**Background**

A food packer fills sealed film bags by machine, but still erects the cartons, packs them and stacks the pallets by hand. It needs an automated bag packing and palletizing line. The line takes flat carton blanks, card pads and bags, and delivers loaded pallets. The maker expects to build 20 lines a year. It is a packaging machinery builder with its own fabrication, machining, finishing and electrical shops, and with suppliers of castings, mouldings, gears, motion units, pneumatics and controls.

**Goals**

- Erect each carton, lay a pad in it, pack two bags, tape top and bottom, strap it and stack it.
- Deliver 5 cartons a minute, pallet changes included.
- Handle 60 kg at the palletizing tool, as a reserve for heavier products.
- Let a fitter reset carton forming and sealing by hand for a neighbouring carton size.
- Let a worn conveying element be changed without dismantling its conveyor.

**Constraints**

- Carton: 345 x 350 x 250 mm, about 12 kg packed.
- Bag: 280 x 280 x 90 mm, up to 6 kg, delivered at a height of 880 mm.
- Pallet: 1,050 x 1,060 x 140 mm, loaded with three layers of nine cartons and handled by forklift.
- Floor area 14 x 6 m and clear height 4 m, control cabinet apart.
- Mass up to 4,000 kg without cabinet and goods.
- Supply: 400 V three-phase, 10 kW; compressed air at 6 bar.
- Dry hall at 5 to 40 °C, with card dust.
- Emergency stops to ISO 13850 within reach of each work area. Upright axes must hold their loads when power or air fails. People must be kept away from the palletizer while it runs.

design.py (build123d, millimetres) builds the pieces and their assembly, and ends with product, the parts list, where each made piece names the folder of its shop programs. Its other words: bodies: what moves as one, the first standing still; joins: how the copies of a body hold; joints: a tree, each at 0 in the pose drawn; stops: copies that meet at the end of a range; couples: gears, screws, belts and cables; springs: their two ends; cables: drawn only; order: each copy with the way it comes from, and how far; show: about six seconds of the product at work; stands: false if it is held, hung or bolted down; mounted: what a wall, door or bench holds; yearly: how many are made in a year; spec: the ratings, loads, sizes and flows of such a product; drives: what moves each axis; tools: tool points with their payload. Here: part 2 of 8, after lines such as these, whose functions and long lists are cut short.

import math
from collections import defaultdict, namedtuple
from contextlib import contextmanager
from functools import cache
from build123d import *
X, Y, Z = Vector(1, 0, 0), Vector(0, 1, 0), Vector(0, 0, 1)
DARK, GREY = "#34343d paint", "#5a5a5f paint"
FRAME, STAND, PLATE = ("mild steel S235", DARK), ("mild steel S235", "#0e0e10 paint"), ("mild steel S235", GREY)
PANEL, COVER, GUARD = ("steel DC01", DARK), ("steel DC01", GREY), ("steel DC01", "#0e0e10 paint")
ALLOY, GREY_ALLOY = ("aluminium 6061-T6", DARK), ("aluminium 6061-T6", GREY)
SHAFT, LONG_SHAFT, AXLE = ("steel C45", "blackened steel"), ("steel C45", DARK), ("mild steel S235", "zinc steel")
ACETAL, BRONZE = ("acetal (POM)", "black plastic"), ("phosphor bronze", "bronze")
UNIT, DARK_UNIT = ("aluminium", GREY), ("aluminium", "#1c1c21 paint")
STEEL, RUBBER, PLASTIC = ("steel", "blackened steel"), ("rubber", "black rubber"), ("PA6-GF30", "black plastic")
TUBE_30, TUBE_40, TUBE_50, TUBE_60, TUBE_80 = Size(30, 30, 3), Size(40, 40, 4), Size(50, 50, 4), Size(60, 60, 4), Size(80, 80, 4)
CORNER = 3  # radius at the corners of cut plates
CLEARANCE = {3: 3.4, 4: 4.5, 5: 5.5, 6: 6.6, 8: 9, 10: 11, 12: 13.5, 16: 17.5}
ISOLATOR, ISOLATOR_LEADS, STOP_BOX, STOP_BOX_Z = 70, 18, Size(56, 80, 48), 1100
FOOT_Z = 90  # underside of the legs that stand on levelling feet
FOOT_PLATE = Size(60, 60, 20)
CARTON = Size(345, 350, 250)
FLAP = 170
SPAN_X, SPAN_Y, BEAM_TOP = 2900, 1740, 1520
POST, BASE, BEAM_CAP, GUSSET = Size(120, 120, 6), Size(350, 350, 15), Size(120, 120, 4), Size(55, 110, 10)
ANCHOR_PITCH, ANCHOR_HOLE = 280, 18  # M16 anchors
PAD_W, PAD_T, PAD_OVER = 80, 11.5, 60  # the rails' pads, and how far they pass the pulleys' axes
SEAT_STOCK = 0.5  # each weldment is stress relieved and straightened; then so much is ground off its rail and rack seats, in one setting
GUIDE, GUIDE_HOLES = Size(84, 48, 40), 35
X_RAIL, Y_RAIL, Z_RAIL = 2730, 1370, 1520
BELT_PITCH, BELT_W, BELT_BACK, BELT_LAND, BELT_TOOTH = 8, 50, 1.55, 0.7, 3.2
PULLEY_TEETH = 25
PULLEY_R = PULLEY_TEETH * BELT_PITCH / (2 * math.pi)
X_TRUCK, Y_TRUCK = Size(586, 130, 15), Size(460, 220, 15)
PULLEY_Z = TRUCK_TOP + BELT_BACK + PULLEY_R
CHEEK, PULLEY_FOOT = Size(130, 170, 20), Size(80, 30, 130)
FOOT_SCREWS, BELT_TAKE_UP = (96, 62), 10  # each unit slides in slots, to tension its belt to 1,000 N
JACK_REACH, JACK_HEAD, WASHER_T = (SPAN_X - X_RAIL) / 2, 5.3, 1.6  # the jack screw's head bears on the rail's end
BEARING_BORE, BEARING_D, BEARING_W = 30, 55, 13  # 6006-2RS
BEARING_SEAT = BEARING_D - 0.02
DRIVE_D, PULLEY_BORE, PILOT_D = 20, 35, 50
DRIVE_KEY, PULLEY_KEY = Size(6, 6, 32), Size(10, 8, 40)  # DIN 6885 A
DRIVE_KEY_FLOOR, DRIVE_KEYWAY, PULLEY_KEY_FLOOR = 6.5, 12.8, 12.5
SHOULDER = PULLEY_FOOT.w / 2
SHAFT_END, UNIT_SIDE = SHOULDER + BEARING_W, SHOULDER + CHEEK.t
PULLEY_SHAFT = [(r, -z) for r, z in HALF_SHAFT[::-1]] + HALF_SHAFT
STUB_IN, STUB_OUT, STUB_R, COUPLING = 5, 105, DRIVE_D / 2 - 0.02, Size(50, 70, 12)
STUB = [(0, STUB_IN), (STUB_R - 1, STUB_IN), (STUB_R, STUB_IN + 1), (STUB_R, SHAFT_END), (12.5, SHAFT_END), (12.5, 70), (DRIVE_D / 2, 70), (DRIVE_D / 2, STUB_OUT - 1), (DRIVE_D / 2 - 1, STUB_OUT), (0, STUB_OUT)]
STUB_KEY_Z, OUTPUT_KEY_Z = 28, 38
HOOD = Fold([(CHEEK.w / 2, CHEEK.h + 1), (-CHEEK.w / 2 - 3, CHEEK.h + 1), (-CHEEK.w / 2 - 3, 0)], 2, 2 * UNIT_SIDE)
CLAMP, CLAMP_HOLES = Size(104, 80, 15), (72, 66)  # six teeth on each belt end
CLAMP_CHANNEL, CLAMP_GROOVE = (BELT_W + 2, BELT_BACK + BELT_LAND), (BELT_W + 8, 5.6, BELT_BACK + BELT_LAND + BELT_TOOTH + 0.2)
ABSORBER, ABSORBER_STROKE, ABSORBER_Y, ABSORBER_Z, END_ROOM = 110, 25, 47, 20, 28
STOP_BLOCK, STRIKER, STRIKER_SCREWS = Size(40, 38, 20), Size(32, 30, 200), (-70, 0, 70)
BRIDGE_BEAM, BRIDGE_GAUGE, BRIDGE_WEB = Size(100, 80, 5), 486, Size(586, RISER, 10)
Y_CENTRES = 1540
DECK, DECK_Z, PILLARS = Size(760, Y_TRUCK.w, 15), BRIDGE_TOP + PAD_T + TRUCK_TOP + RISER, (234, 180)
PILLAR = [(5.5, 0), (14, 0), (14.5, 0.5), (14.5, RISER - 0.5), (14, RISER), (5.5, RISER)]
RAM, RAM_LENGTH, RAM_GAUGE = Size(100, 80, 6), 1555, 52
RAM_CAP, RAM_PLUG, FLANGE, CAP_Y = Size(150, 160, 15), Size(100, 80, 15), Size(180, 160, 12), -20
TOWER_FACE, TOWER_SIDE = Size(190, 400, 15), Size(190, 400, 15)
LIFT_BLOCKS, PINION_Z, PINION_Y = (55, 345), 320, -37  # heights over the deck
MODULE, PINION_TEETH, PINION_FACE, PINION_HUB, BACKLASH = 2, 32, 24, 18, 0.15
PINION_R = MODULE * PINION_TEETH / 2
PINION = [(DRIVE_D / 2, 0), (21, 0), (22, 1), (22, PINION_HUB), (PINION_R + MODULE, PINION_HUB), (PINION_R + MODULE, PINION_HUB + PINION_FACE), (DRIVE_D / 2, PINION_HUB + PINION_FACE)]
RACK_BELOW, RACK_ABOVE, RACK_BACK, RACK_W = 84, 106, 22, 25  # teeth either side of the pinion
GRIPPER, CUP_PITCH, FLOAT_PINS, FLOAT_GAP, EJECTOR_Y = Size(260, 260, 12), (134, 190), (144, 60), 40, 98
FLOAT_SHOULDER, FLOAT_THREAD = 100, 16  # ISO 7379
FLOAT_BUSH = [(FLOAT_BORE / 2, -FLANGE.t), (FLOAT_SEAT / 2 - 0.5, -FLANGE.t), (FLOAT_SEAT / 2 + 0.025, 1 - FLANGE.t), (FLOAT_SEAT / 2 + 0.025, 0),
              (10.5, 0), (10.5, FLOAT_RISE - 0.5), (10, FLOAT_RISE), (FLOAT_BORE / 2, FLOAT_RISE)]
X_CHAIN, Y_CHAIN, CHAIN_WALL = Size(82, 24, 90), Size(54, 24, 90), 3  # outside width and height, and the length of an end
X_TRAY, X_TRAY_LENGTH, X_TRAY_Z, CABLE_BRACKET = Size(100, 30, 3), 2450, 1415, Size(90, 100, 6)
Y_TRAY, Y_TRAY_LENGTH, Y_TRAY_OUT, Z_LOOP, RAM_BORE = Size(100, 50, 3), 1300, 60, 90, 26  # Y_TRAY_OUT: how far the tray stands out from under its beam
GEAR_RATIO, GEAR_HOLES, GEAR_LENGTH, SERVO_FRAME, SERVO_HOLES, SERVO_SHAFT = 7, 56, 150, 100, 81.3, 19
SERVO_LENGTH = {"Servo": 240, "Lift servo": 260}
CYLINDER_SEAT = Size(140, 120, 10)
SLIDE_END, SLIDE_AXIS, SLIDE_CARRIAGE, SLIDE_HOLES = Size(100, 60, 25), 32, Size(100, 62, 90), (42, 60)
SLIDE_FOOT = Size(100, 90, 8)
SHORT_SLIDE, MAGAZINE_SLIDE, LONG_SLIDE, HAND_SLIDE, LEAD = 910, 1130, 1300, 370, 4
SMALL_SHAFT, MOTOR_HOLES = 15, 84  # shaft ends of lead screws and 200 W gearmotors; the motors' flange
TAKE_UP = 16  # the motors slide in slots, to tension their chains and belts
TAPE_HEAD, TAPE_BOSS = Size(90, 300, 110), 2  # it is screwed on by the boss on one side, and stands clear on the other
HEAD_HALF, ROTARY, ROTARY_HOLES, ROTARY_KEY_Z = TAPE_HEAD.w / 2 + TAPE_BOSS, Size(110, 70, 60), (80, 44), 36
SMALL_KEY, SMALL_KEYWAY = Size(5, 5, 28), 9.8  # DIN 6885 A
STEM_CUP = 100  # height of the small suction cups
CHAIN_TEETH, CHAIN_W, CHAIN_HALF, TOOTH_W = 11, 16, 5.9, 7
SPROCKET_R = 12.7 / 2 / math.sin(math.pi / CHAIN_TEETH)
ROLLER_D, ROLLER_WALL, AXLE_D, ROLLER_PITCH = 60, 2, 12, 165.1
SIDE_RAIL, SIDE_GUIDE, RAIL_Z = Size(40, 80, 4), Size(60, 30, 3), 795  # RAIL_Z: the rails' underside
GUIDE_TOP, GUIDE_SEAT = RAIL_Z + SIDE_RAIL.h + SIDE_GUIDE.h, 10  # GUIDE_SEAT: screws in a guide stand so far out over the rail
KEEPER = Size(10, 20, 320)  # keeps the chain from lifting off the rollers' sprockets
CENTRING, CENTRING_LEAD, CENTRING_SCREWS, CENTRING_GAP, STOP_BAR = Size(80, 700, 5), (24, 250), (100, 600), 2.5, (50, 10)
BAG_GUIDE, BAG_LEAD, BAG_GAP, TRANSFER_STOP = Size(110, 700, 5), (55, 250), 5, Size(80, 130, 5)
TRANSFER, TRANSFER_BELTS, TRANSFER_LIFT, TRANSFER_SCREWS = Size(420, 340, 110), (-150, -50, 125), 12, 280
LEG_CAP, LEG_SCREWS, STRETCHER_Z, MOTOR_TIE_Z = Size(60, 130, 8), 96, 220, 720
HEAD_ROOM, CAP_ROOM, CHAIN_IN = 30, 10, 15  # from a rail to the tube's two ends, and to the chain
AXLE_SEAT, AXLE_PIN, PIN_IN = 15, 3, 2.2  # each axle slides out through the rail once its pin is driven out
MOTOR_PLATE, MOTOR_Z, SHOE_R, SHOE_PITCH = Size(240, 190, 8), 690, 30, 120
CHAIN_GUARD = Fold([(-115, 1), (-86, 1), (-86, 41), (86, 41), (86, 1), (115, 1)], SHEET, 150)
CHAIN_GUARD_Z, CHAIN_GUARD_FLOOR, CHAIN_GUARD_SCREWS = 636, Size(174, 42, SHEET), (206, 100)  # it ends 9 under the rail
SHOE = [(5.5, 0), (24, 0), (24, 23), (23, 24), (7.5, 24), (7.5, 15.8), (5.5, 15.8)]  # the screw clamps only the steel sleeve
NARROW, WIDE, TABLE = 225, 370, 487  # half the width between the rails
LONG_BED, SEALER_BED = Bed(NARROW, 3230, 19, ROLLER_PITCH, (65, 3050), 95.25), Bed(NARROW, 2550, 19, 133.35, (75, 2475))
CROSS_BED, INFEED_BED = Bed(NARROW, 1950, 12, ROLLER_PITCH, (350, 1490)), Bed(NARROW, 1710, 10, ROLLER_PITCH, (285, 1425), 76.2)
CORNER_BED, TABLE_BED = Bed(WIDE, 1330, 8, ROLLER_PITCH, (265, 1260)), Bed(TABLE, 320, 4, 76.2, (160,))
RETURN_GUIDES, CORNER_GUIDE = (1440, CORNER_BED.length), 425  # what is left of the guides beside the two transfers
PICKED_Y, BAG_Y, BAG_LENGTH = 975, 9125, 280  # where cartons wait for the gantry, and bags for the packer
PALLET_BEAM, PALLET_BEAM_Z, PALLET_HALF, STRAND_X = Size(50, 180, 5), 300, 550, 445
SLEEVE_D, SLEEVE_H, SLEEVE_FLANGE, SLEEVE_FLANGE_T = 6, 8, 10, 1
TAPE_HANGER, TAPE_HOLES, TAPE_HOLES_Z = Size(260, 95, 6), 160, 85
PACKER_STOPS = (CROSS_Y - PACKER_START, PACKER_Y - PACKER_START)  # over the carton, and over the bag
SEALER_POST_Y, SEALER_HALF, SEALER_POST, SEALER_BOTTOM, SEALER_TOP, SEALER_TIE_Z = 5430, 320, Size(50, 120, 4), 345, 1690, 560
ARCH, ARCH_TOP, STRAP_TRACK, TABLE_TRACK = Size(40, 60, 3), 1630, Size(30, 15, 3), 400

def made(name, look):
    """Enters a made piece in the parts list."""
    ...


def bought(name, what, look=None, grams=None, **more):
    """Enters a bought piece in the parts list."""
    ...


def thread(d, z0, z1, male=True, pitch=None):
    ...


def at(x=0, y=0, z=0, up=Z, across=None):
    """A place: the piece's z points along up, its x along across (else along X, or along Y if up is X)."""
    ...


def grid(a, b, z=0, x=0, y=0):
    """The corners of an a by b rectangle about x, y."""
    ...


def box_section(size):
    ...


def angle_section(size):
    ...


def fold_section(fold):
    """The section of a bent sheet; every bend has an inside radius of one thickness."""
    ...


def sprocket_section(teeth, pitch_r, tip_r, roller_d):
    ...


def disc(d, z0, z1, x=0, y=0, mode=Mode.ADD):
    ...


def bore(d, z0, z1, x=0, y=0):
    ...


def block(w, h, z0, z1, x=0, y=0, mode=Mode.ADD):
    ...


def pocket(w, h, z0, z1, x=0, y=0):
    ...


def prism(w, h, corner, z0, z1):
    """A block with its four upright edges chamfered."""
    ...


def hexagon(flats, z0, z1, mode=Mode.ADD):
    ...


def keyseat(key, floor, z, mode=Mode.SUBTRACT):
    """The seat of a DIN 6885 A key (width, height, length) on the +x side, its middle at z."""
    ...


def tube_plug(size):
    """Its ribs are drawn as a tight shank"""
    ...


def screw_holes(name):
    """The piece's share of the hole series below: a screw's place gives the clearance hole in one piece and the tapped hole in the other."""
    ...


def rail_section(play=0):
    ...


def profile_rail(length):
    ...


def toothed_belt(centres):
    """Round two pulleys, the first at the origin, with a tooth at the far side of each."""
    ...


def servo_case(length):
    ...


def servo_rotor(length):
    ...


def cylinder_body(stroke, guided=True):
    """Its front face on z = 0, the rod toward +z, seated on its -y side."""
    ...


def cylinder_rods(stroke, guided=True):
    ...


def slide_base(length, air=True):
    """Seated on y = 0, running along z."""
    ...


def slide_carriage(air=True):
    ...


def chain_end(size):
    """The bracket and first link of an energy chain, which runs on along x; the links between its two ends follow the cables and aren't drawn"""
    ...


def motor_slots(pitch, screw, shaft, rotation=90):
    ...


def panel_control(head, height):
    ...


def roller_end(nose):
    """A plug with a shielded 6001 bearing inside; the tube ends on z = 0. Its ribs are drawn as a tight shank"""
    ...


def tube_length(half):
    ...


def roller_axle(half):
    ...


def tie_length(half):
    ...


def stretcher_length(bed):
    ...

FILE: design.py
@bought("Tube plug 80x80", "ribbed plug for 80 x 80 tube", ("LDPE", "#34343d plastic"), 32)
def make_tube_plug_80x80():
    with BuildPart() as plug:
        tube_plug(TUBE_80)
    return plug.part


@bought("Tube plug 40x80", "ribbed plug for 40 x 80 tube", ("LDPE", "#34343d plastic"), 16)
def make_tube_plug_40x80():
    with BuildPart() as plug:
        tube_plug(SIDE_RAIL)
    return plug.part


@bought("Tube plug 40x60", "ribbed plug for 40 x 60 tube", ("LDPE", "#34343d plastic"), 12)
def make_tube_plug_40x60():
    with BuildPart() as plug:
        tube_plug(ARCH)
    return plug.part


@bought("Tube plug 50x120", "ribbed plug for 50 x 120 tube", ("LDPE", "#34343d plastic"), 30)
def make_tube_plug_50x120():
    with BuildPart() as plug:
        tube_plug(SEALER_POST)
    return plug.part


@bought("Tube plug 50x180", "ribbed plug for 50 x 180 tube", ("LDPE", "#34343d plastic"), 45)
def make_tube_plug_50x180():
    with BuildPart() as plug:
        tube_plug(PALLET_BEAM)
    return plug.part


@made("Foot plate", STAND)
def make_foot_plate():
    with BuildPart() as plate:
        with BuildSketch():
            RectangleRounded(FOOT_PLATE.w, FOOT_PLATE.h, 2 * TUBE_60.t)
        extrude(amount=FOOT_PLATE.t)
        screw_holes("Foot plate")
    return plate.part


@bought("Levelling foot", "bolt-down levelling foot M16 x 100, base 80, 800 kg", STEEL, 420, threads=[thread(16, 30, 130)])
def make_levelling_foot():
    with BuildPart() as foot:
        with BuildSketch(Plane.XZ):
            Polygon((0, 0), (40, 0), (40, 6), (14, 18), (8, 18), (8, 130), (0, 130), align=None)
        revolve(axis=Axis.Z)
        hexagon(19, 18, 30)
        bore(9, 0, 18, x=31)  # floor anchor
    return foot.part


@bought("Lock nut", "ISO4035 M16")
def make_lock_nut():
    with BuildPart() as nut:
        hexagon(24, 0, 8)
        bore(16, 0, 8)
    return nut.part


@made("Base plate", FRAME)
def make_base_plate():
    with BuildPart() as plate:
        with BuildSketch():
            RectangleRounded(BASE.w, BASE.h, 10)
            with GridLocations(ANCHOR_PITCH, ANCHOR_PITCH, 2, 2):
                Circle(ANCHOR_HOLE / 2, mode=Mode.SUBTRACT)
            Circle(15, mode=Mode.SUBTRACT)  # vent
        extrude(amount=BASE.t)
    return plate.part


@made("Gantry post", FRAME)
def make_gantry_post():
    with BuildPart() as post:
        extrude(box_section(POST), BEAM_TOP - POST.h - BASE.t)
        screw_holes("Gantry post")
    return post.part


@made("Post gusset", FRAME)
def make_post_gusset():
    with BuildPart() as gusset:
        with BuildSketch():
            Polygon((0, 0), (GUSSET.w, 0), (GUSSET.w, 12), (12, GUSSET.h), (0, GUSSET.h), align=None)
        extrude(amount=GUSSET.t)
    return gusset.part


@made("Long beam", FRAME)
def make_long_beam():
    with BuildPart() as beam:
        extrude(box_section(POST), SPAN_X + POST.w)
    return beam.part


@made("End beam", PLATE)
def make_end_beam():
    with BuildPart() as beam:
        extrude(box_section(POST), SPAN_Y - POST.w)
    return beam.part


@made("Beam cap", FRAME)
def make_beam_cap():
    with BuildPart() as cap:
        with BuildSketch():
            RectangleRounded(BEAM_CAP.w, BEAM_CAP.h, 2 * POST.t)
            Circle(3, mode=Mode.SUBTRACT)  # vent
        extrude(amount=BEAM_CAP.t)
    return cap.part


@made("X rail pad", FRAME)
def make_x_rail_pad():
    with BuildPart() as pad:
        with BuildSketch():
            Rectangle(PAD_W, PAD_T)
        extrude(amount=SPAN_X + 2 * PAD_OVER)
        screw_holes("X rail pad")
    return pad.part


@made("Y rail pad", FRAME)
def make_y_rail_pad():
    with BuildPart() as pad:
        with BuildSketch():
            Rectangle(PAD_W, PAD_T)
        extrude(amount=Y_CENTRES + 2 * PAD_OVER)
        screw_holes("Y rail pad")
    return pad.part


@made("Stop block", FRAME)
def make_stop_block():
    with BuildPart() as piece:
        half, edge = STOP_BLOCK.w / 2, PAD_W / 2 - ABSORBER_Y
        with BuildSketch():
            Polygon((-half, 0), (edge, 0), (edge, -10), (half, -10), (half, STOP_BLOCK.h), (-half, STOP_BLOCK.h), align=None)
        extrude(amount=STOP_BLOCK.t)
        screw_holes("Stop block")
    return piece.part


@made("Striker", FRAME)
def make_striker():
    with BuildPart() as striker:
        with BuildSketch():
            Rectangle(STRIKER.w, STRIKER.h)
        extrude(amount=STRIKER.t)
        screw_holes("Striker")
    return striker.part


@bought("Shock absorber", "hydraulic shock absorber M25 x 1.5, stroke 25, 136 J a cycle, 340 J in an emergency stop", STEEL, 290, threads=[thread(25, 0, -ABSORBER)])
def make_shock_absorber():  # drawn in one with its rod, whose stroke lies beyond the axis' range
    with BuildPart() as absorber:
        disc(25, -ABSORBER, 0)
        disc(8, 0, ABSORBER_STROKE)
    return absorber.part


@bought("Absorber nut", "lock nut M25 x 1.5, 30 across flats", STEEL, 18, threads=[thread(25, 0, 8, False)])
def make_absorber_nut():
    with BuildPart() as nut:
        hexagon(30, 0, 8)
        bore(25, 0, 8)
    return nut.part


@bought("X rail", "profile rail and carriage 25, standard, 26.5 kN", STEEL, 8800)
def make_x_rail():
    with BuildPart() as rail:
        profile_rail(X_RAIL)
        screw_holes("X rail")
    return rail.part


@bought("Y rail", "profile rail and carriage 25, standard, 26.5 kN", STEEL, 4490)
def make_y_rail():
    with BuildPart() as rail:
        profile_rail(Y_RAIL)
        screw_holes("Y rail")
    return rail.part


@bought("Z rail", "profile rail and carriage 25, standard, 26.5 kN", STEEL, 4880)
def make_z_rail():
    with BuildPart() as rail:
        profile_rail(Z_RAIL)
        screw_holes("Z rail")
    return rail.part


@bought("Guide block", "profile rail and carriage 25, standard, 26.5 kN", STEEL, 510)
def make_guide_block():
    with BuildPart() as block:
        with Locations((0, 0, 5.5)):
            Box(58, GUIDE.h, GUIDE.t - 5.5, align=(Align.CENTER, Align.CENTER, Align.MIN))
            Box(GUIDE.w, GUIDE.h - 2, GUIDE.t - 7, align=(Align.CENTER, Align.CENTER, Align.MIN))  # end caps with wipers
        extrude(rail_section(0.05), GUIDE.w, both=True, mode=Mode.SUBTRACT)
        screw_holes("Guide block")
    return block.part


@made("X truck", PLATE)
def make_x_truck():
    with BuildPart() as truck:
        with BuildSketch():
            RectangleRounded(X_TRUCK.w, X_TRUCK.h, CORNER)
        extrude(amount=X_TRUCK.t)
        screw_holes("X truck")
    return truck.part


@made("Bridge web", FRAME)
def make_bridge_web():
    with BuildPart() as web:
        with BuildSketch():
            Rectangle(BRIDGE_WEB.w, BRIDGE_WEB.h)
        extrude(amount=BRIDGE_WEB.t)
        screw_holes("Bridge web")
    return web.part


@made("Bridge beam", PLATE)
def make_bridge_beam():
    with BuildPart() as beam:
        extrude(box_section(BRIDGE_BEAM), SPAN_Y + X_TRUCK.h)
    return beam.part


@made("Bridge cap", FRAME)
def make_bridge_cap():
    with BuildPart() as cap:
        with BuildSketch():
            RectangleRounded(BRIDGE_BEAM.w, BRIDGE_BEAM.h, 2 * BRIDGE_BEAM.t)
            Circle(3, mode=Mode.SUBTRACT)  # vent
        extrude(amount=BEAM_CAP.t)
    return cap.part


@made("Y truck", ALLOY)
def make_y_truck():
    with BuildPart() as truck:
        with BuildSketch():
            RectangleRounded(Y_TRUCK.w, Y_TRUCK.h, CORNER)
        extrude(amount=Y_TRUCK.t)
        screw_holes("Y truck")
    return truck.part


@made("Deck pillar", ALLOY)
def make_deck_pillar():
    with BuildPart() as pillar:
        with BuildSketch(Plane.XZ):
            Polygon(*PILLAR, align=None)
        revolve(axis=Axis.Z)
    return pillar.part


@made("Carriage deck", GREY_ALLOY)
def make_carriage_deck():
    with BuildPart() as deck:
        with BuildSketch():
            RectangleRounded(DECK.w, DECK.h, CORNER)
            RectangleRounded(170, 140, 10, mode=Mode.SUBTRACT)  # the ram's way
            with Locations((0, -DECK.h / 2), (0, DECK.h / 2)):
                RectangleRounded(220, 230, 10, mode=Mode.SUBTRACT)
        extrude(amount=DECK.t)
        screw_holes("Carriage deck")
    return deck.part


@made("Pulley foot", ALLOY)
def make_pulley_foot():
    with BuildPart() as foot:
        with BuildSketch():
            Rectangle(PULLEY_FOOT.w, PULLEY_FOOT.h)
        extrude(amount=PULLEY_FOOT.t)
        with BuildSketch(Plane((0, 0, PULLEY_FOOT.t / 2), Z, Y)):
            with GridLocations(*FOOT_SCREWS, 2, 2):
                SlotCenterToCenter(BELT_TAKE_UP, CLEARANCE[8])
        extrude(amount=PULLEY_FOOT.h, both=True, mode=Mode.SUBTRACT)
        screw_holes("Pulley foot")
    return foot.part


@bought("Washer", "ISO7089 M8")
def make_washer():
    with BuildPart() as washer:
        disc(16, 0, WASHER_T)
        bore(8.4, 0, WASHER_T)
    return washer.part


@bought("Jack screw", "ISO4017 M8x30")
def make_jack_screw():
    with BuildPart() as screw:
        disc(8, -30, 0)
        hexagon(13, 0, JACK_HEAD)
    return screw.part


@bought("Jack nut", "ISO4035 M8")
def make_jack_nut():
    with BuildPart() as nut:
        hexagon(13, 0, 4)
        bore(8, 0, 4)
    return nut.part


@made("Pulley cheek", ALLOY)
def make_pulley_cheek():
    with BuildPart() as cheek:
        with BuildSketch():
            with Locations((0, CHEEK.h / 2 - PULLEY_Z)):
                Rectangle(CHEEK.w, CHEEK.h)
        extrude(amount=CHEEK.t)
        bore(PILOT_D, 0, CHEEK.t)  # takes the gearbox's pilot
        bore(BEARING_SEAT, 0, BEARING_W)  # N7 seat of a 6006
        chamfer(cheek.edges().filter_by(GeomType.CIRCLE).sort_by(Axis.Z)[0], 0.5)
        screw_holes("Pulley cheek")
    return cheek.part


@made("Pulley shaft", SHAFT)
def make_pulley_shaft():  # hollow
    with BuildPart() as shaft:
        with BuildSketch(Plane.XZ):
            Polygon(*PULLEY_SHAFT, align=None)
        revolve(axis=Axis.Z)
        keyseat(PULLEY_KEY, PULLEY_KEY_FLOOR, 0)
        pocket(DRIVE_KEYWAY, DRIVE_KEY.w, -SHAFT_END, SHAFT_END, x=-DRIVE_KEYWAY / 2)
    return shaft.part


@made("Stub shaft", SHAFT)
def make_stub_shaft():
    with BuildPart() as shaft:
        with BuildSketch(Plane.XZ):
            Polygon(*STUB, align=None)
        revolve(axis=Axis.Z)
        keyseat(DRIVE_KEY, DRIVE_KEY_FLOOR, STUB_KEY_Z)
    return shaft.part


@made("X cross shaft", LONG_SHAFT)
def make_x_cross_shaft():
    with BuildPart() as shaft:
        with BuildSketch():
            Circle(DRIVE_D / 2)
        extrude(amount=SPAN_Y - 2 * STUB_OUT - 4)
    return shaft.part


@made("Y cross shaft", LONG_SHAFT)
def make_y_cross_shaft():
    with BuildPart() as shaft:
        with BuildSketch():
            Circle(DRIVE_D / 2)
        extrude(amount=BRIDGE_GAUGE - 2 * STUB_OUT - 4)
    return shaft.part


@bought("Shaft coupling", "slit clamping coupling 20 x 50 x 70, 150 N m", STEEL, 820)
def make_shaft_coupling():
    with BuildPart() as coupling:
        disc(COUPLING.w, -COUPLING.h / 2, COUPLING.h / 2)
        bore(DRIVE_D, -COUPLING.h, COUPLING.h)
        pocket(COUPLING.w, 2, -COUPLING.h, COUPLING.h, x=COUPLING.w / 2)  # slit
        with Locations(*[at(17, COUPLING.t, z, Y) for z in (-18, 18)]):
            bore(11, 0, 20)
        screw_holes("Shaft coupling")
    return coupling.part


@bought("Drive key", "feather key 6 x 6 x 32, round ends", STEEL, 9)
def make_drive_key():
    with BuildPart() as key:
        keyseat(DRIVE_KEY, DRIVE_KEY_FLOOR, 0, Mode.ADD)
    return key.part


@bought("Pulley key", "feather key 10 x 8 x 40, round ends", STEEL, 24)
def make_pulley_key():
    with BuildPart() as key:
        keyseat(PULLEY_KEY, PULLEY_KEY_FLOOR, 0, Mode.ADD)
    return key.part


@bought("Timing pulley", "timing pulley HTD 8M, 25 teeth, 50 mm belt, bore 35, keyway", STEEL, 850)
def make_timing_pulley():
    with BuildPart() as pulley:
        with BuildSketch():
            Circle(PULLEY_R - BELT_LAND - 0.05)
            with PolarLocations(PULLEY_R - BELT_LAND, PULLEY_TEETH, 180):
                Polygon((-3.5, -1.4), (0.5, -3.2), (0.5, 3.2), (-3.5, 1.4), align=None, mode=Mode.SUBTRACT)
        extrude(amount=BELT_W / 2 + 2, both=True)
        for side in (-1, 1):
            disc(70, side * (BELT_W / 2 + 2), side * (BELT_W / 2 + 4))
        bore(PULLEY_BORE, -SHOULDER, SHOULDER)
        pocket(20.8, PULLEY_KEY.w, -SHOULDER, SHOULDER, x=10.4)
    return pulley.part


@bought("Bearing outer ring", "ball bearing 6006-2RS, 30 x 55 x 13", STEEL, 75)
def make_bearing_outer_ring():
    with BuildPart() as ring:
        disc(BEARING_D, 0, BEARING_W)
        bore(38.1, 0, BEARING_W)
        bore(42.1, 3.95, BEARING_W - 3.95)
    return ring.part


@bought("Bearing inner ring", "ball bearing 6006-2RS, 30 x 55 x 13", STEEL, 41)
def make_bearing_inner_ring():
    with BuildPart() as ring:
        disc(38, 0, BEARING_W)
        disc(42, 4, BEARING_W - 4)
        bore(BEARING_BORE, 0, BEARING_W)
        chamfer(ring.edges().filter_by(GeomType.CIRCLE).sort_by(SortBy.RADIUS)[:2], 1)
    return ring.part


@bought("Blanking cap", "push-in blanking cap for a 50 bore", ("PA6", "#34343d plastic"), 12)
def make_blanking_cap():  # its ribs are drawn as a tight shank
    with BuildPart() as cap:
        disc(PILOT_D + 0.04, -5, 0)
        disc(PILOT_D + 6, 0, 1.5)
    return cap.part


@made("Pulley hood", COVER)
def make_pulley_hood():
    with BuildPart() as hood:
        extrude(fold_section(HOOD), HOOD.width, dir=Z)
        screw_holes("Pulley hood")
    return hood.part


@bought("X belt", "timing belt HTD 8M, 50 wide, steel cords, 6000 long", RUBBER, 1980, flexible=True)
def make_x_belt():
    with BuildPart() as belt:
        toothed_belt(SPAN_X)
    return belt.part


@bought("Y belt", "timing belt HTD 8M, 50 wide, steel cords, 3280 long", ("rubber", "#606064 rubber"), 1080, flexible=True)
def make_y_belt():
    with BuildPart() as belt:
        toothed_belt(Y_CENTRES)
    return belt.part


@made("Belt clamp", ALLOY)
def make_belt_clamp():
    with BuildPart() as clamp:
        block(CLAMP.w, CLAMP.h, 0, CLAMP.t)
        pocket(CLAMP.w, CLAMP_CHANNEL[0], 0, CLAMP_CHANNEL[1])
        with BuildSketch():
            with GridLocations(BELT_PITCH, 0, int(CLAMP.w / BELT_PITCH), 1):
                SlotOverall(*CLAMP_GROOVE[:2], rotation=90)
        extrude(amount=CLAMP_GROOVE[2], mode=Mode.SUBTRACT)
        screw_holes("Belt clamp")
    return clamp.part


@bought("Gearbox housing", "planetary gearbox size 90, 7:1, 130 N m", UNIT, 2600)
def make_gearbox_housing():
    with BuildPart() as housing:
        disc(96, -20, 0)
        disc(90, 35 - GEAR_LENGTH, -20)
        prism(120, 120, 8, -GEAR_LENGTH, 35 - GEAR_LENGTH)  # motor adapter
        disc(PILOT_D - 0.04, 0, 5)
        bore(95.05, -GEAR_LENGTH, 4 - GEAR_LENGTH)
        bore(36.1, -GEAR_LENGTH, -70)
        bore(46.1, -100, -90)
        bore(70, -70, -25)
        bore(25.1, -25, 5)
        screw_holes("Gearbox housing")
    return housing.part


@bought("Gearbox output", "planetary gearbox size 90, 7:1, 130 N m", STEEL, 1100)
def make_gearbox_output():  # planet carrier
    with BuildPart() as output:
        disc(69, -69.9, -25.1)
        disc(25, -26, 6)
        disc(DRIVE_D, 6, 58)
        keyseat(DRIVE_KEY, DRIVE_KEY_FLOOR, OUTPUT_KEY_Z)
        bore(15, -70, -45)
    return output.part


@bought("Gearbox sun", "planetary gearbox size 90, 7:1, 130 N m", STEEL, 300)
def make_gearbox_sun():
    with BuildPart() as sun:
        disc(36, 10 - GEAR_LENGTH, -72)
        disc(46, -99.9, -90.1)
        disc(14, -72, -46)
        bore(SERVO_SHAFT, -GEAR_LENGTH, 46 - GEAR_LENGTH)
    return sun.part


@bought("Servo case", "AC servo motor 1 kW, 400 V, 3.18 N m, 3000 rpm, 23-bit multi-turn encoder, thermal protector, IP65", UNIT, 3100)
def make_servo_case():
    with BuildPart() as case:
        servo_case(SERVO_LENGTH["Servo"])
        screw_holes("Servo case")
    return case.part


@bought("Servo rotor", "AC servo motor 1 kW, 400 V, 3.18 N m, 3000 rpm, 23-bit multi-turn encoder, thermal protector, IP65", STEEL, 1300)
def make_servo_rotor():
    with BuildPart() as rotor:
        servo_rotor(SERVO_LENGTH["Servo"])
    return rotor.part


@bought("Lift servo case", "AC servo motor 2 kW, 400 V, 6.37 N m, 3000 rpm, 24 V holding brake, 23-bit multi-turn encoder, thermal protector, IP65", UNIT, 4700)
def make_lift_servo_case():
    with BuildPart() as case:
        servo_case(SERVO_LENGTH["Lift servo"])
        screw_holes("Lift servo case")
    return case.part


@bought("Lift servo rotor", "AC servo motor 2 kW, 400 V, 6.37 N m, 3000 rpm, 24 V holding brake, 23-bit multi-turn encoder, thermal protector, IP65", STEEL, 1900)
def make_lift_servo_rotor():
    with BuildPart() as rotor:
        servo_rotor(SERVO_LENGTH["Lift servo"])
    return rotor.part


@made("Tower front", ALLOY)
def make_tower_front():
    with BuildPart() as front:
        with BuildSketch():
            Rectangle(TOWER_FACE.w, TOWER_FACE.h)
        extrude(amount=TOWER_FACE.t)
        screw_holes("Tower front")
    return front.part


@made("Tower back", ALLOY)
def make_tower_back():
    with BuildPart() as back:
        with BuildSketch():
            Rectangle(TOWER_FACE.w, TOWER_FACE.h)
        extrude(amount=TOWER_FACE.t)
        screw_holes("Tower back")
    return back.part


@made("Tower side", GREY_ALLOY)
def make_tower_side():
    with BuildPart() as side:
        with BuildSketch():
            Rectangle(TOWER_SIDE.w, TOWER_SIDE.h)
        extrude(amount=TOWER_SIDE.t)
        screw_holes("Tower side")
    return side.part


@made("Tower motor side", ALLOY)
def make_tower_motor_side():
    with BuildPart() as side:
        with BuildSketch():
            Rectangle(TOWER_SIDE.w, TOWER_SIDE.h)
        extrude(amount=TOWER_SIDE.t)
        bore(PILOT_D, 0, TOWER_SIDE.t, -PINION_Y, PINION_Z - TOWER_SIDE.h / 2)
        chamfer(side.edges().filter_by(GeomType.CIRCLE).sort_by(Axis.Z)[-1], 0.5)
        screw_holes("Tower motor side")
    return side.part


@made("Ram", STAND)
def make_ram():
    with BuildPart() as ram:
        with BuildSketch():
            with Locations((-SEAT_STOCK, -SEAT_STOCK)):
                add(box_section(RAM))
            Rectangle(RAM.w, RAM.h, mode=Mode.INTERSECT)  # ground seats of rack and rails
        extrude(amount=RAM_LENGTH - RAM_PLUG.t)
        screw_holes("Ram")
    return ram.part


@made("Ram cap", PLATE)
def make_ram_cap():
    with BuildPart() as cap:
        with BuildSketch():
            RectangleRounded(RAM_CAP.w, RAM_CAP.h, 8)
            with Locations((0, -CAP_Y)):
                Circle(20, mode=Mode.SUBTRACT)
        extrude(amount=RAM_CAP.t)
        screw_holes("Ram cap")
    return cap.part


@made("Ram plug", STAND)
def make_ram_plug():
    with BuildPart() as plug:
        with BuildSketch():
            RectangleRounded(RAM_PLUG.w, RAM_PLUG.h, 2 * RAM.t)
            Circle(RAM_BORE / 2, mode=Mode.SUBTRACT)
        extrude(amount=RAM_PLUG.t)
        screw_holes("Ram plug")
    return plug.part


@bought("Rack", "gear rack module 2, 25 x 24, hardened and ground", STEEL, 5100)
def make_rack():
    with BuildPart() as rack:
        step, flank = math.pi * MODULE, math.tan(math.radians(20))
        gap = [(-step / 4 - MODULE * flank, MODULE), (-step / 4 + 1.25 * MODULE * flank, -1.25 * MODULE)]
        teeth = [(x, k * step + y) for k in range(-RACK_BELOW, RACK_ABOVE + 1) for y, x in gap + [(-y, x) for y, x in gap[::-1]]]
        with BuildSketch():
            Polygon((-RACK_BACK, teeth[0][1]), *teeth, (-RACK_BACK, teeth[-1][1]), align=None)
        extrude(amount=RACK_W)
        screw_holes("Rack")
    return rack.part


@bought("Rack pin", "heavy coiled spring pin 6 x 32", STEEL, 5)
def make_rack_pin():
    with BuildPart() as pin:
        disc(6, -32, 0)
        bore(3, -32, 0)
    return pin.part


@made("Pinion", SHAFT)
def make_pinion():
    with BuildPart() as pinion:
        with BuildSketch(Plane.XZ):
            Polygon(*PINION, align=None)
        revolve(axis=Axis.Z)
        base, half = PINION_R * math.cos(math.radians(20)), (math.pi * MODULE / 2 + BACKLASH) / (2 * PINION_R)
        involute = lambda r: math.tan(math.acos(min(base / r, 1))) - math.acos(min(base / r, 1))
        flank = [Vector(r, 0).rotate(Axis.Z, math.degrees(half + involute(r) - involute(PINION_R))) for r in (PINION_R + k * MODULE for k in (-1.25, -0.8, -0.4, 0, 0.5, 1.1))]
        other = [Vector(p.X, -p.Y) for p in flank]
        with BuildSketch(mode=Mode.PRIVATE) as gap:
            with BuildLine():
                Spline(*other)
                Line(other[-1], flank[-1])
                Spline(*flank[::-1])
                Line(flank[0], other[0])
            make_face()
        with BuildSketch(Plane.XY.offset(PINION_HUB)):
            with PolarLocations(0, PINION_TEETH, 180 / PINION_TEETH):
                add(gap.sketch)
        extrude(amount=PINION_FACE, dir=Z, mode=Mode.SUBTRACT)
        pocket(DRIVE_KEYWAY, DRIVE_KEY.w, 0, PINION_HUB + PINION_FACE, x=DRIVE_KEYWAY / 2)
        screw_holes("Pinion")
    return pinion.part


@made("Tool flange", ALLOY)
def make_tool_flange():
    with BuildPart() as flange:
        with BuildSketch():
            RectangleRounded(FLANGE.w, FLANGE.h, 8)
            with Locations((0, -CAP_Y)):
                SlotOverall(2 * RAM_BORE, RAM_BORE, rotation=90, mode=Mode.SUBTRACT)
        extrude(amount=FLANGE.t)
        screw_holes("Tool flange")
    return flange.part


@made("Gripper plate", ALLOY)
def make_gripper_plate():
    with BuildPart() as plate:
        with BuildSketch():
            RectangleRounded(GRIPPER.w, GRIPPER.h, 30)
        extrude(amount=GRIPPER.t)
        screw_holes("Gripper plate")
    return plate.part

@bought("Float screw", "shoulder screw 12 x 100, M10, ISO 7379, 12.9", STEEL, 115, threads=[thread(10, 0, -FLOAT_THREAD)])
def make_float_screw():
    with BuildPart() as screw:
        disc(10, -FLOAT_THREAD, 0)
        disc(11.95, 0, FLOAT_SHOULDER)
        disc(18, FLOAT_SHOULDER, FLOAT_SHOULDER + 9)
        hexagon(6, FLOAT_SHOULDER + 4, FLOAT_SHOULDER + 9, Mode.SUBTRACT)
    return screw.part


@made("Float bush", BRONZE)
def make_float_bush():  # so long that the plate slides when only one cup is struck
    with BuildPart() as bush:
        with BuildSketch(Plane.XZ):
            Polygon(*FLOAT_BUSH, align=None)
        revolve(axis=Axis.Z)
    return bush.part


@made("Float spring", ("spring steel", "blackened steel"))
def make_float_spring():
    with BuildPart() as spring:
        disc(18, 0, FLOAT_GAP)
        bore(14.8, 0, FLOAT_GAP)
    return spring.part


@bought("Gripper cup", "bellows suction cup 125 mm, NBR, hollow M12 stem with hose nipple, 420 N at -0.6 bar", RUBBER, 230, threads=[thread(12, 0, -12)])
def make_gripper_cup():
    with BuildPart() as cup:
        with BuildSketch(Plane.XZ):
            Polygon((3, -22), (4.5, -22), (4.5, -12), (6, -12), (6, 0), (16, 0), (16, 16), (58, 32), (42, 48), (62.5, 75), (58.5, 75), (37, 48), (50, 33), (3, 18), align=None)
        revolve(axis=Axis.Z)
    return cup.part


@bought("Ejector", "compact vacuum ejector with 24 V suction and blow-off valves, check valve and vacuum switch", PLASTIC, 350)
def make_ejector():
    with BuildPart() as ejector:
        block(100, 56, 0, 24)
        for x, y, _ in grid(40, 30):
            disc(12, 24, 28, x, y)  # vacuum ports
        screw_holes("Ejector")
    return ejector.part


@bought("Grommet", "rubber grommet for a 22 hole", RUBBER, 2)
def make_grommet():  # behind the ram; its inner lip is drawn as a tight shank
    with BuildPart() as grommet:
        disc(22.04, -RAM.t, 0)
        disc(27, 0, 2)
        bore(19, -RAM.t, 2)
    return grommet.part


@made("X cable tray", FRAME)
def make_x_cable_tray():
    with BuildPart() as tray:
        extrude(angle_section(X_TRAY), X_TRAY_LENGTH)
        screw_holes("X cable tray")
    return tray.part


@made("Y cable tray", FRAME)
def make_y_cable_tray():
    with BuildPart() as tray:
        block(Y_TRAY.w, Y_TRAY.h, 0, Y_TRAY_LENGTH, y=Y_TRAY.h / 2)
        pocket(Y_TRAY.w - 2 * Y_TRAY.t, Y_TRAY.h, 0, Y_TRAY_LENGTH, y=Y_TRAY.h / 2 + Y_TRAY.t)
        screw_holes("Y cable tray")
    return tray.part


@made("Cable bracket", FRAME)
def make_cable_bracket():
    with BuildPart() as bracket:
        with BuildSketch():
            Rectangle(CABLE_BRACKET.w, CABLE_BRACKET.h)
        extrude(amount=CABLE_BRACKET.t)
        screw_holes("Cable bracket")
    return bracket.part


@bought("X energy chain", "energy chain 76 x 18 inside, R 90, 1.4 m, with dividers and two end brackets with strain relief", PLASTIC, 450)
def make_x_energy_chain():
    with BuildPart() as chain:
        chain_end(X_CHAIN)
        screw_holes("X energy chain")
    return chain.part


@bought("Y energy chain", "energy chain 48 x 18 inside, R 75, 0.8 m, with dividers and two end brackets with strain relief", PLASTIC, 205)
def make_y_energy_chain():
    with BuildPart() as chain:
        chain_end(Y_CHAIN)
        screw_holes("Y energy chain")
    return chain.part


@bought("Cylinder 200 body", "guided air cylinder, bore 50, stroke 200, 980 N at 5 bar, pilot check valves on both ports, reed switches", DARK_UNIT, 3000)
def make_cylinder_200_body():
    with BuildPart() as body:
        cylinder_body(200)
        screw_holes("Cylinder 200 body")
    return body.part


@bought("Cylinder 200 rods", "guided air cylinder, bore 50, stroke 200, 980 N at 5 bar, pilot check valves on both ports, reed switches", STEEL, 2300)
def make_cylinder_200_rods():
    with BuildPart() as rods:
        cylinder_rods(200)
        screw_holes("Cylinder 200 rods")
    return rods.part


@bought("Cylinder 250 body", "guided air cylinder, bore 50, stroke 250, 980 N at 5 bar, pilot check valves on both ports, reed switches", DARK_UNIT, 3150)
def make_cylinder_250_body():
    with BuildPart() as body:
        cylinder_body(250)
        screw_holes("Cylinder 250 body")
    return body.part


@bought("Cylinder 250 rods", "guided air cylinder, bore 50, stroke 250, 980 N at 5 bar, pilot check valves on both ports, reed switches", STEEL, 2600)
def make_cylinder_250_rods():
    with BuildPart() as rods:
        cylinder_rods(250)
        screw_holes("Cylinder 250 rods")
    return rods.part


@bought("Cylinder 400 body", "guided air cylinder, bore 50, stroke 400, 980 N at 5 bar, pilot check valves on both ports, reed switches", UNIT, 3600)
def make_cylinder_400_body():
    with BuildPart() as body:
        cylinder_body(400)
        screw_holes("Cylinder 400 body")
    return body.part


@bought("Cylinder 400 rods", "guided air cylinder, bore 50, stroke 400, 980 N at 5 bar, pilot check valves on both ports, reed switches", STEEL, 3400)
def make_cylinder_400_rods():
    with BuildPart() as rods:
        cylinder_rods(400)
        screw_holes("Cylinder 400 rods")
    return rods.part


@bought("Cylinder 700 body", "air cylinder with floating flange coupling (2 mm of offset), bore 50, stroke 700, 980 N at 5 bar, reed switches", DARK_UNIT, 3700)
def make_cylinder_700_body():
    with BuildPart() as body:
        cylinder_body(700, guided=False)
        screw_holes("Cylinder 700 body")
    return body.part


@bought("Cylinder 700 rods", "air cylinder with floating flange coupling (2 mm of offset), bore 50, stroke 700, 980 N at 5 bar, reed switches", STEEL, 2500)
def make_cylinder_700_rods():  # drawn in one with its floating coupling
    with BuildPart() as rods:
        cylinder_rods(700, guided=False)
        screw_holes("Cylinder 700 rods")
    return rods.part


@bought("Cylinder 800 body", "guided air cylinder, bore 50, stroke 800, 980 N at 5 bar, pilot check valves on both ports, reed switches", DARK_UNIT, 4800)
def make_cylinder_800_body():
    with BuildPart() as body:
        cylinder_body(800)
        screw_holes("Cylinder 800 body")
    return body.part


@bought("Cylinder 800 rods", "guided air cylinder, bore 50, stroke 800, 980 N at 5 bar, pilot check valves on both ports, reed switches", STEEL, 5600)
def make_cylinder_800_rods():
    with BuildPart() as rods:
        cylinder_rods(800)
        screw_holes("Cylinder 800 rods")
    return rods.part


@made("Cylinder seat", FRAME)
def make_cylinder_seat():
    with BuildPart() as seat:
        with BuildSketch():
            Rectangle(CYLINDER_SEAT.w, CYLINDER_SEAT.h)
        extrude(amount=CYLINDER_SEAT.t)
        screw_holes("Cylinder seat")
    return seat.part


@bought("Short air slide", "rodless air cylinder with ball guide, bore 25, 240 N at 5 bar, 1 m/s, 50 N m of roll, 110 N m of pitch and yaw, shock absorbers, reed switches", UNIT, 4400)
def make_short_air_slide():
    with BuildPart() as slide:
        slide_base(SHORT_SLIDE)
        screw_holes("Short air slide")
    return slide.part


@bought("Magazine air slide", "rodless air cylinder with ball guide, bore 25, 240 N at 5 bar, 1 m/s, 50 N m of roll, 110 N m of pitch and yaw, shock absorbers, reed switches", UNIT, 5400)
def make_magazine_air_slide():
    with BuildPart() as slide:
        slide_base(MAGAZINE_SLIDE)
        screw_holes("Magazine air slide")
    return slide.part


@bought("Long air slide", "rodless air cylinder with ball guide, bore 25, 240 N at 5 bar, 1 m/s, 50 N m of roll, 110 N m of pitch and yaw, shock absorbers, reed switches", UNIT, 6100)
def make_long_air_slide():
    with BuildPart() as slide:
        slide_base(LONG_SLIDE)
        screw_holes("Long air slide")
    return slide.part


@bought("Packer air slide", "rodless air cylinder with ball guide, bore 25, 240 N at 5 bar, 1 m/s, 50 N m of roll, 110 N m of pitch and yaw, shock absorbers, reed switches", UNIT, 6500)
def make_packer_air_slide():
    with BuildPart() as slide:
        slide_base(LONG_SLIDE)
        for z, out in zip(PACKER_STOPS, (-1, 1)):  # stroke stops, clamped on the barrel
            block(SLIDE_END.w, 36, z + out * SLIDE_CARRIAGE.t / 2, z + out * (SLIDE_CARRIAGE.t / 2 + 20), y=SLIDE_AXIS)
        screw_holes("Packer air slide")
    return slide.part


@bought("Air slide carriage", "rodless air cylinder with ball guide, bore 25, 240 N at 5 bar, 1 m/s, 50 N m of roll, 110 N m of pitch and yaw, shock absorbers, reed switches", DARK_UNIT, 1200)
def make_air_slide_carriage():
    with BuildPart() as carriage:
        slide_carriage()
        screw_holes("Air slide carriage")
    return carriage.part


@bought("Hand slide", "lead screw table Tr16x4, self-locking", DARK_UNIT, 1900)
def make_hand_slide():
    with BuildPart() as slide:
        slide_base(HAND_SLIDE, air=False)
        screw_holes("Hand slide")
    return slide.part


@bought("Hand slide carriage", "lead screw table Tr16x4, self-locking", DARK_UNIT, 1200)
def make_hand_slide_carriage():
    with BuildPart() as carriage:
        slide_carriage(air=False)
        screw_holes("Hand slide carriage")
    return carriage.part


@made("Slide foot", FRAME)
def make_slide_foot():
    with BuildPart() as foot:
        with BuildSketch():
            RectangleRounded(SLIDE_FOOT.w, SLIDE_FOOT.h, CORNER)
        extrude(amount=SLIDE_FOOT.t)
        screw_holes("Slide foot")
    return foot.part


@bought("Handwheel", "spoked handwheel 110 with handle, bore 15", PLASTIC, 180)
def make_handwheel():
    with BuildPart() as handwheel:
        disc(32, 0, 34)
        with Locations((0, 0, 30)):
            Torus(47, 8)
            with PolarLocations(28, 3):
                Box(36, 14, 6)
        disc(14, 30, 85, x=47)
        bore(SMALL_SHAFT, 0, 25)
        screw_holes("Handwheel")
    return handwheel.part


@bought("Gearmotor", "three-phase gear motor 380 V 200 W, 20:1, 70 rpm, 22 N m, thermal protector", DARK_UNIT, 7300)
def make_gearmotor():
    with BuildPart() as gearmotor:
        prism(104, 104, 6, -72, 0)
        disc(104, -207, -72)
        block(60, 30, -160, -90, y=-62)  # terminal box
        bore(SMALL_SHAFT + 0.1, -60, 0)
        bore(50, -45, -25)
        screw_holes("Gearmotor")
    return gearmotor.part


@bought("Gearmotor shaft", "three-phase gear motor 380 V 200 W, 20:1, 70 rpm, 22 N m, thermal protector", STEEL, 450)
def make_gearmotor_shaft():
    with BuildPart() as shaft:
        disc(SMALL_SHAFT, -59, 46)
        keyseat(SMALL_KEY, 4.5, 29, Mode.ADD)
        disc(49, -44.9, -25.1)
    return shaft.part


@bought("Chain sprocket", "chain wheel 08B, 11 teeth, bore 15, keyway, hardened", STEEL, 150)
def make_chain_sprocket():
    with BuildPart() as sprocket:
        extrude(sprocket_section(CHAIN_TEETH, SPROCKET_R, 26, 8.5), TOOTH_W / 2, both=True)
        disc(30, 0, 23)
        bore(SMALL_SHAFT, -TOOTH_W, 23)
        pocket(SMALL_KEYWAY, SMALL_KEY.w, -TOOTH_W, 23, x=SMALL_KEYWAY / 2)
        screw_holes("Chain sprocket")
    return sprocket.part


@bought("Stem cup", "bellows suction cup 50 mm on a sprung hollow M10 stem (level compensator, stroke 30) with hose tee, 66 N", RUBBER, 90, threads=[thread(10, 0, -10)])
def make_stem_cup():
    with BuildPart() as cup:
        with BuildSketch(Plane.XZ):
            Polygon((2, -18), (3.5, -18), (3.5, -10), (5, -10), (5, 0), (9, 0), (9, 32), (5, 32), (5, 62), (9, 62), (9, 68), (22, 78), (14, 86), (25, STEM_CUP), (22, STEM_CUP), (2, 80), align=None)
        revolve(axis=Axis.Z)
    return cup.part


@bought("Tape head", "carton tape head with sprung rollers, knife and 50 mm roll", UNIT, 5200)
def make_tape_head():  # drawn in one with its rollers and knife
    with BuildPart() as head:
        block(TAPE_HEAD.w, TAPE_HEAD.h, 8, TAPE_HEAD.t)
        pocket(66, TAPE_HEAD.h - 40, 30, TAPE_HEAD.t)
        block(10, 50, TAPE_HEAD.t, 490, -40, -40)  # arm of the roll
        block(TAPE_BOSS, TAPE_HOLES + 40, TAPE_HOLES_Z - 20, TAPE_HOLES_Z + 15, TAPE_BOSS / 2 - HEAD_HALF)
        with Locations(at(0, -125, 22, X), at(0, 125, 22, X), at(0, 0, 70, X)):
            disc(44, -36, 36)
        with Locations(at(0, -40, 465, X)):
            disc(76, -36, 44)
            disc(220, -30, 36)
        screw_holes("Tape head")
    return head.part


@bought("Push button", "push button 22 mm, 24 V, 1 NO + 1 NC", PLASTIC, 40, threads=[thread(22, 0, -20, pitch=1)])
def make_push_button():
    with BuildPart() as button:
        panel_control(23, 14)
    return button.part


@bought("Stop button", "emergency stop button, mushroom head 50, latching, 2 NC, 24 V", PLASTIC, 70, threads=[thread(22, 0, -20, pitch=1)])
def make_stop_button():
    with BuildPart() as button:
        panel_control(50, 28)
        fillet(button.edges().sort_by(Axis.Z)[-1], 8)
    return button.part


@bought("Stop station", "emergency stop button in an IP65 box, mushroom head 40, latching, 2 NC, 24 V, M12 socket", ("PC", "red plastic"), 190)
def make_stop_station():
    with BuildPart() as station:
        prism(STOP_BOX.w, STOP_BOX.h, 5, 0, STOP_BOX.t)
        block(20, STOP_BOX.h + 32, 0, 3)  # lugs
        disc(24, STOP_BOX.t, STOP_BOX.t + 12)
        disc(40, STOP_BOX.t + 12, STOP_BOX.t + 26)
        fillet(station.edges().sort_by(Axis.Z)[-1], 6)
        with Locations(at(0, -STOP_BOX.h / 2, 16, -Y)):
            disc(12, 0, 3)
        screw_holes("Stop station")
    return station.part


@bought("Main switch", "rotary isolator switch, 3 poles, 400 V 16 A, with neutral and earth terminals, lockable knob 50", PLASTIC, 50, threads=[thread(22, 0, -20, pitch=1)])
def make_main_switch():
    with BuildPart() as switch:
        panel_control(50, 16)
        block(46, 10, 16, 32)
    return switch.part


@bought("Isolator block", "rotary isolator switch, 3 poles, 400 V 16 A, with neutral and earth terminals, lockable knob 50", PLASTIC, 140, threads=[thread(22, 0, 20, False, 1)])
def make_isolator_block():  # the main switch's contacts under their terminal shroud
    with BuildPart() as piece:
        disc(60, 0, ISOLATOR)
        bore(22, 0, 46)
    return piece.part


@bought("Button nut", "ring nut M22 x 1 for panel controls", PLASTIC, 3, threads=[thread(22, 0, 8, False, 1)])
def make_button_nut():
    with BuildPart() as nut:
        hexagon(28, 0, 8)
        bore(22, 0, 8)
    return nut.part


@bought("Carton", "sealed and strapped carton 345 x 350 x 250", ("card", "#55555c paint"), 12000, prop=True)
def make_carton():
    with BuildPart() as carton:
        block(CARTON.w, CARTON.h, 0, CARTON.t)
        pocket(CARTON.w, 12, CARTON.t - 5, CARTON.t)  # where the strap bites
        with GridLocations(CARTON.w, 0, 2, 1):
            pocket(10, 12, 0, CARTON.t)
        pocket(10, CARTON.h, CARTON.t - 10, CARTON.t)  # where the flaps meet
    return carton.part


@bought("Open carton", "open carton 345 x 350 x 250", ("card", DARK), 450, prop=True)
def make_open_carton():
    with BuildPart() as carton:
        block(CARTON.w, CARTON.h, 0, CARTON.t)
        block(CARTON.w - 6, CARTON.h - 6, CARTON.t, CARTON.t + 12)  # crease
        block(CARTON.w, CARTON.h, CARTON.t + 12, CARTON.t + FLAP)
        pocket(CARTON.w - 10, CARTON.h - 10, 8, CARTON.t + FLAP)
        with GridLocations(CARTON.w, CARTON.h, 2, 2):
            pocket(14, 14, CARTON.t, CARTON.t + FLAP)
    return carton.part


@made("Conveyor leg", STAND)
def make_conveyor_leg():
    with BuildPart() as leg:
        extrude(box_section(TUBE_60), RAIL_Z - LEG_CAP.t - FOOT_Z - FOOT_PLATE.t)
        screw_holes("Conveyor leg")
    return leg.part


@made("Leg cap", STAND)
def make_leg_cap():
    with BuildPart() as cap:
        with BuildSketch():
            RectangleRounded(LEG_CAP.w, LEG_CAP.h, CORNER)
        extrude(amount=LEG_CAP.t)
        screw_holes("Leg cap")
    return cap.part


@made("Narrow tie", STAND)
def make_narrow_tie():
    with BuildPart() as tie:
        extrude(box_section(TUBE_60), tie_length(NARROW))
    return tie.part


@made("Wide tie", STAND)
def make_wide_tie():
    with BuildPart() as tie:
        extrude(box_section(TUBE_60), tie_length(WIDE))
    return tie.part


@made("Long stretcher", STAND)
def make_long_stretcher():
    with BuildPart() as stretcher:
        extrude(box_section(TUBE_60), stretcher_length(LONG_BED))
    return stretcher.part


@made("Sealer stretcher", FRAME)
def make_sealer_stretcher():
    with BuildPart() as stretcher:
        extrude(box_section(TUBE_60), stretcher_length(SEALER_BED))
        screw_holes("Sealer stretcher")
    return stretcher.part


@made("Short stretcher", STAND)
def make_short_stretcher():
    with BuildPart() as stretcher:
        extrude(box_section(TUBE_60), stretcher_length(CROSS_BED))
    return stretcher.part


@made("Corner stretcher", STAND)
def make_corner_stretcher():
    with BuildPart() as stretcher:
        extrude(box_section(TUBE_60), stretcher_length(CORNER_BED))
    return stretcher.part


@made("Motor plate", STAND)
def make_motor_plate():
    with BuildPart() as plate:
        with BuildSketch():
            RectangleRounded(MOTOR_PLATE.w, MOTOR_PLATE.h, CORNER)
            with Locations((0, MOTOR_Z - MOTOR_TIE_Z)):
                motor_slots(MOTOR_HOLES, 6, SMALL_SHAFT)
        extrude(amount=MOTOR_PLATE.t)
        screw_holes("Motor plate")
    return plate.part


@bought("Shoe sleeve", "compression limiter 11 x 8.4 x 16", STEEL, 5)
def make_shoe_sleeve():
    with BuildPart() as sleeve:
        disc(11, 0, 16)
        bore(8.4, 0, 16)
    return sleeve.part


@bought("Strip sleeve", "flanged compression limiter 6 x 4.3 x 8, flange 10 x 1", STEEL, 1)
def make_strip_sleeve():
    with BuildPart() as sleeve:
        disc(SLEEVE_D, 0, SLEEVE_H)
        disc(SLEEVE_FLANGE, SLEEVE_H - SLEEVE_FLANGE_T, SLEEVE_H)
        bore(4.3, 0, SLEEVE_H)
    return sleeve.part


@made("Chain keeper", FRAME)
def make_chain_keeper():
    with BuildPart() as keeper:
        with BuildSketch():
            Rectangle(KEEPER.w, KEEPER.h)
        extrude(amount=KEEPER.t)
    return keeper.part


@made("Chain guard", GUARD)
def make_chain_guard():
    with BuildPart() as guard:
        extrude(fold_section(CHAIN_GUARD), CHAIN_GUARD.width, dir=Z)
        screw_holes("Chain guard")
    return guard.part


@made("Chain guard floor", GUARD)
def make_chain_guard_floor():
    with BuildPart() as floor:
        with BuildSketch():
            RectangleRounded(CHAIN_GUARD_FLOOR.w, CHAIN_GUARD_FLOOR.h, CORNER)
        extrude(amount=CHAIN_GUARD_FLOOR.t)
    return floor.part


@made("Centring guide", ALLOY)
def make_centring_guide():
    with BuildPart() as guide:
        with BuildSketch():
            Polygon((-CENTRING.w, 0), (0, 0), (0, CENTRING.h - CENTRING_LEAD[1]), (-CENTRING_LEAD[0], CENTRING.h), (-CENTRING.w, CENTRING.h), align=None)
            with Locations(*[(CARTON.w / 2 + CENTRING_GAP - NARROW - GUIDE_SEAT, y) for y in CENTRING_SCREWS]):
                SlotCenterToCenter(TAKE_UP, CLEARANCE[6], mode=Mode.SUBTRACT)
        extrude(amount=CENTRING.t)
    return guide.part


@made("Bag guide", ALLOY)
def make_bag_guide():
    with BuildPart() as guide:
        with BuildSketch():
            Polygon((-BAG_GUIDE.w, 0), (0, 0), (0, BAG_GUIDE.h - BAG_LEAD[1]), (-BAG_LEAD[0], BAG_GUIDE.h), (-BAG_GUIDE.w, BAG_GUIDE.h), align=None)
            with Locations(*[(BAG_LENGTH / 2 + BAG_GAP - NARROW - GUIDE_SEAT, y) for y in CENTRING_SCREWS]):
                SlotCenterToCenter(TAKE_UP, CLEARANCE[6], mode=Mode.SUBTRACT)
        extrude(amount=BAG_GUIDE.t)
    return guide.part


@made("Transfer stop", ALLOY)
def make_transfer_stop():  # holds the carton on the packer's axis
    with BuildPart() as piece:
        with BuildSketch():
            RectangleRounded(TRANSFER_STOP.w, TRANSFER_STOP.h, 10)
        extrude(amount=TRANSFER_STOP.t)
        screw_holes("Transfer stop")
    return piece.part


@made("Narrow stop", FRAME)
def make_narrow_stop():
    with BuildPart() as stop:
        with BuildSketch():
            RectangleRounded(2 * NARROW + STOP_BAR[0], STOP_BAR[0], CORNER)
        extrude(amount=STOP_BAR[1])
        screw_holes("Narrow stop")
    return stop.part


@made("Wide stop", FRAME)
def make_wide_stop():
    with BuildPart() as stop:
        with BuildSketch():
            RectangleRounded(2 * WIDE + STOP_BAR[0], STOP_BAR[0], CORNER)
        extrude(amount=STOP_BAR[1])
        screw_holes("Wide stop")
    return stop.part


@bought("Transfer base", "pop-up belt transfer for roller beds, 24 V belt motor and self-locking lift actuator, 50 kg, 0.3 m/s", DARK_UNIT, 12000)
def make_transfer_base():
    with BuildPart() as base:
        block(2 * (NARROW + SIDE_RAIL.w), TRANSFER.h, -LEG_CAP.t, 0)
        block(TRANSFER.w, TRANSFER.h, -TRANSFER.t, 0)
        for x, _, _ in grid(300, 0):
            bore(30.1, -60, 0, x)
            bore(40.1, -60.1, TRANSFER_LIFT - 49.9, x)
        screw_holes("Transfer base")
    return base.part


@bought("Transfer belts", "pop-up belt transfer for roller beds, 24 V belt motor and self-locking lift actuator, 50 kg, 0.3 m/s", DARK_UNIT, 7000)
def make_transfer_belts():
    with BuildPart() as belts:
        block(340, TRANSFER.h, 2, 12)
        for x, _, _ in grid(300, 0):
            disc(30, -60, 2, x)
            disc(40, -60, -50, x)
        for y in TRANSFER_BELTS:
            block(320, 10, 12, 57, y=y)
            with BuildSketch(Plane((0, y, 57), X, Y)):
                SlotOverall(380, 40)
            extrude(amount=10, both=True)
    return belts.part


@made("Chain shoe", ACETAL)
def make_chain_shoe():
    with BuildPart() as shoe:
        with BuildSketch(Plane.XZ):
            Polygon(*SHOE, align=None)
        revolve(axis=Axis.Z)
    return shoe.part


@made("Long side rail", FRAME)
def make_long_side_rail():
    with BuildPart() as rail:
        extrude(box_section(SIDE_RAIL), LONG_BED.length)
        screw_holes("Long side rail")
    return rail.part


@made("Sealer side rail", FRAME)
def make_sealer_side_rail():
    with BuildPart() as rail:
        extrude(box_section(SIDE_RAIL), SEALER_BED.length)
        screw_holes("Sealer side rail")
    return rail.part


@made("Cross side rail", FRAME)
def make_cross_side_rail():
    with BuildPart() as rail:
        extrude(box_section(SIDE_RAIL), CROSS_BED.length)
        screw_holes("Cross side rail")
    return rail.part


@made("Infeed side rail", FRAME)
def make_infeed_side_rail():
    with BuildPart() as rail:
        extrude(box_section(SIDE_RAIL), INFEED_BED.length)
        screw_holes("Infeed side rail")
    return rail.part


@made("Corner side rail", FRAME)
def make_corner_side_rail():
    with BuildPart() as rail:
        extrude(box_section(SIDE_RAIL), CORNER_BED.length)
        screw_holes("Corner side rail")
    return rail.part


@made("Table side rail", PLATE)
def make_table_side_rail():
    with BuildPart() as rail:
        extrude(box_section(SIDE_RAIL), TABLE_BED.length)
        screw_holes("Table side rail")
    return rail.part


@made("Long guide", FRAME)
def make_long_guide():
    with BuildPart() as guide:
        extrude(angle_section(SIDE_GUIDE), LONG_BED.length)
        screw_holes("Long guide")
    return guide.part


@made("Sealer guide", FRAME)
def make_sealer_guide():
    with BuildPart() as guide:
        extrude(angle_section(SIDE_GUIDE), SEALER_BED.length)
        screw_holes("Sealer guide")
    return guide.part


@made("Cross guide", FRAME)
def make_cross_guide():
    with BuildPart() as guide:
        extrude(angle_section(SIDE_GUIDE), CROSS_BED.length)
        screw_holes("Cross guide")
    return guide.part


@made("Infeed guide", FRAME)
def make_infeed_guide():
    with BuildPart() as guide:
        extrude(angle_section(SIDE_GUIDE), INFEED_BED.length)
        screw_holes("Infeed guide")
    return guide.part


@made("Corner guide", FRAME)
def make_corner_guide():
    with BuildPart() as guide:
        extrude(angle_section(SIDE_GUIDE), CORNER_BED.length)
        screw_holes("Corner guide")
    return guide.part


@made("Table guide", PLATE)
def make_table_guide():
    with BuildPart() as guide:
        extrude(angle_section(SIDE_GUIDE), TABLE_BED.length)
    return guide.part


@made("Near return guide", FRAME)
def make_near_return_guide():
    with BuildPart() as guide:
        extrude(angle_section(SIDE_GUIDE), RETURN_GUIDES[0])
    return guide.part


@made("Transfer guide", FRAME)
def make_transfer_guide():
    with BuildPart() as guide:
        extrude(angle_section(SIDE_GUIDE), CORNER_GUIDE)
        screw_holes("Transfer guide")
    return guide.part


@made("Narrow roller", ("mild steel S235", "#46464e paint"))
def make_narrow_roller():
    with BuildPart() as roller:
        with BuildSketch():
            Circle(ROLLER_D / 2)
            Circle(ROLLER_D / 2 - ROLLER_WALL, mode=Mode.SUBTRACT)
        extrude(amount=tube_length(NARROW))
    return roller.part


@made("Wide roller", ("mild steel S235", "#46464e paint"))
def make_wide_roller():
    with BuildPart() as roller:
        with BuildSketch():
            Circle(ROLLER_D / 2)
            Circle(ROLLER_D / 2 - ROLLER_WALL, mode=Mode.SUBTRACT)
        extrude(amount=tube_length(WIDE))
    return roller.part


@made("Table roller", PLATE)
def make_table_roller():
    with BuildPart() as roller:
        with BuildSketch():
            Circle(ROLLER_D / 2)
            Circle(ROLLER_D / 2 - ROLLER_WALL, mode=Mode.SUBTRACT)
        extrude(amount=tube_length(TABLE))
    return roller.part


@made("Narrow axle", AXLE)
def make_narrow_axle():
    with BuildPart() as axle:
        roller_axle(NARROW)
        screw_holes("Narrow axle")
    return axle.part


@made("Wide axle", AXLE)
def make_wide_axle():
    with BuildPart() as axle:
        roller_axle(WIDE)
        screw_holes("Wide axle")
    return axle.part


@made("Table axle", AXLE)
def make_table_axle():
    with BuildPart() as axle:
        roller_axle(TABLE)
        screw_holes("Table axle")
    return axle.part


@bought("Axle pin", "coiled spring pin 3 x 20", STEEL, 1)
def make_axle_pin():
    with BuildPart() as pin:
        Cylinder(AXLE_PIN / 2, 20)
        Cylinder(AXLE_PIN / 4, 20, mode=Mode.SUBTRACT)
    return pin.part


@bought("Roller bearing cap", "ribbed bearing cap for 60 x 2 roller tube, with ball bearing 6001-2Z", PLASTIC, 60)
def make_roller_bearing_cap():
    with BuildPart() as cap:
        roller_end(CAP_ROOM - 2 * PIN_IN)
        bore(AXLE_D + 0.1, -20, CAP_ROOM)
    return cap.part


@bought("Roller sprocket head", "ribbed sprocket head 08B, 11 teeth, for 60 x 2 roller tube, with ball bearing 6001-2Z", PLASTIC, 95)
def make_roller_sprocket_head():
    with BuildPart() as head:
        roller_end(HEAD_ROOM - 0.5)
        extrude(Pos(0, 0, HEAD_ROOM - CHAIN_IN) * sprocket_section(CHAIN_TEETH, SPROCKET_R, 26, 8.5), TOOTH_W / 2, both=True)
        bore(AXLE_D + 0.1, -20, HEAD_ROOM)
    return head.part
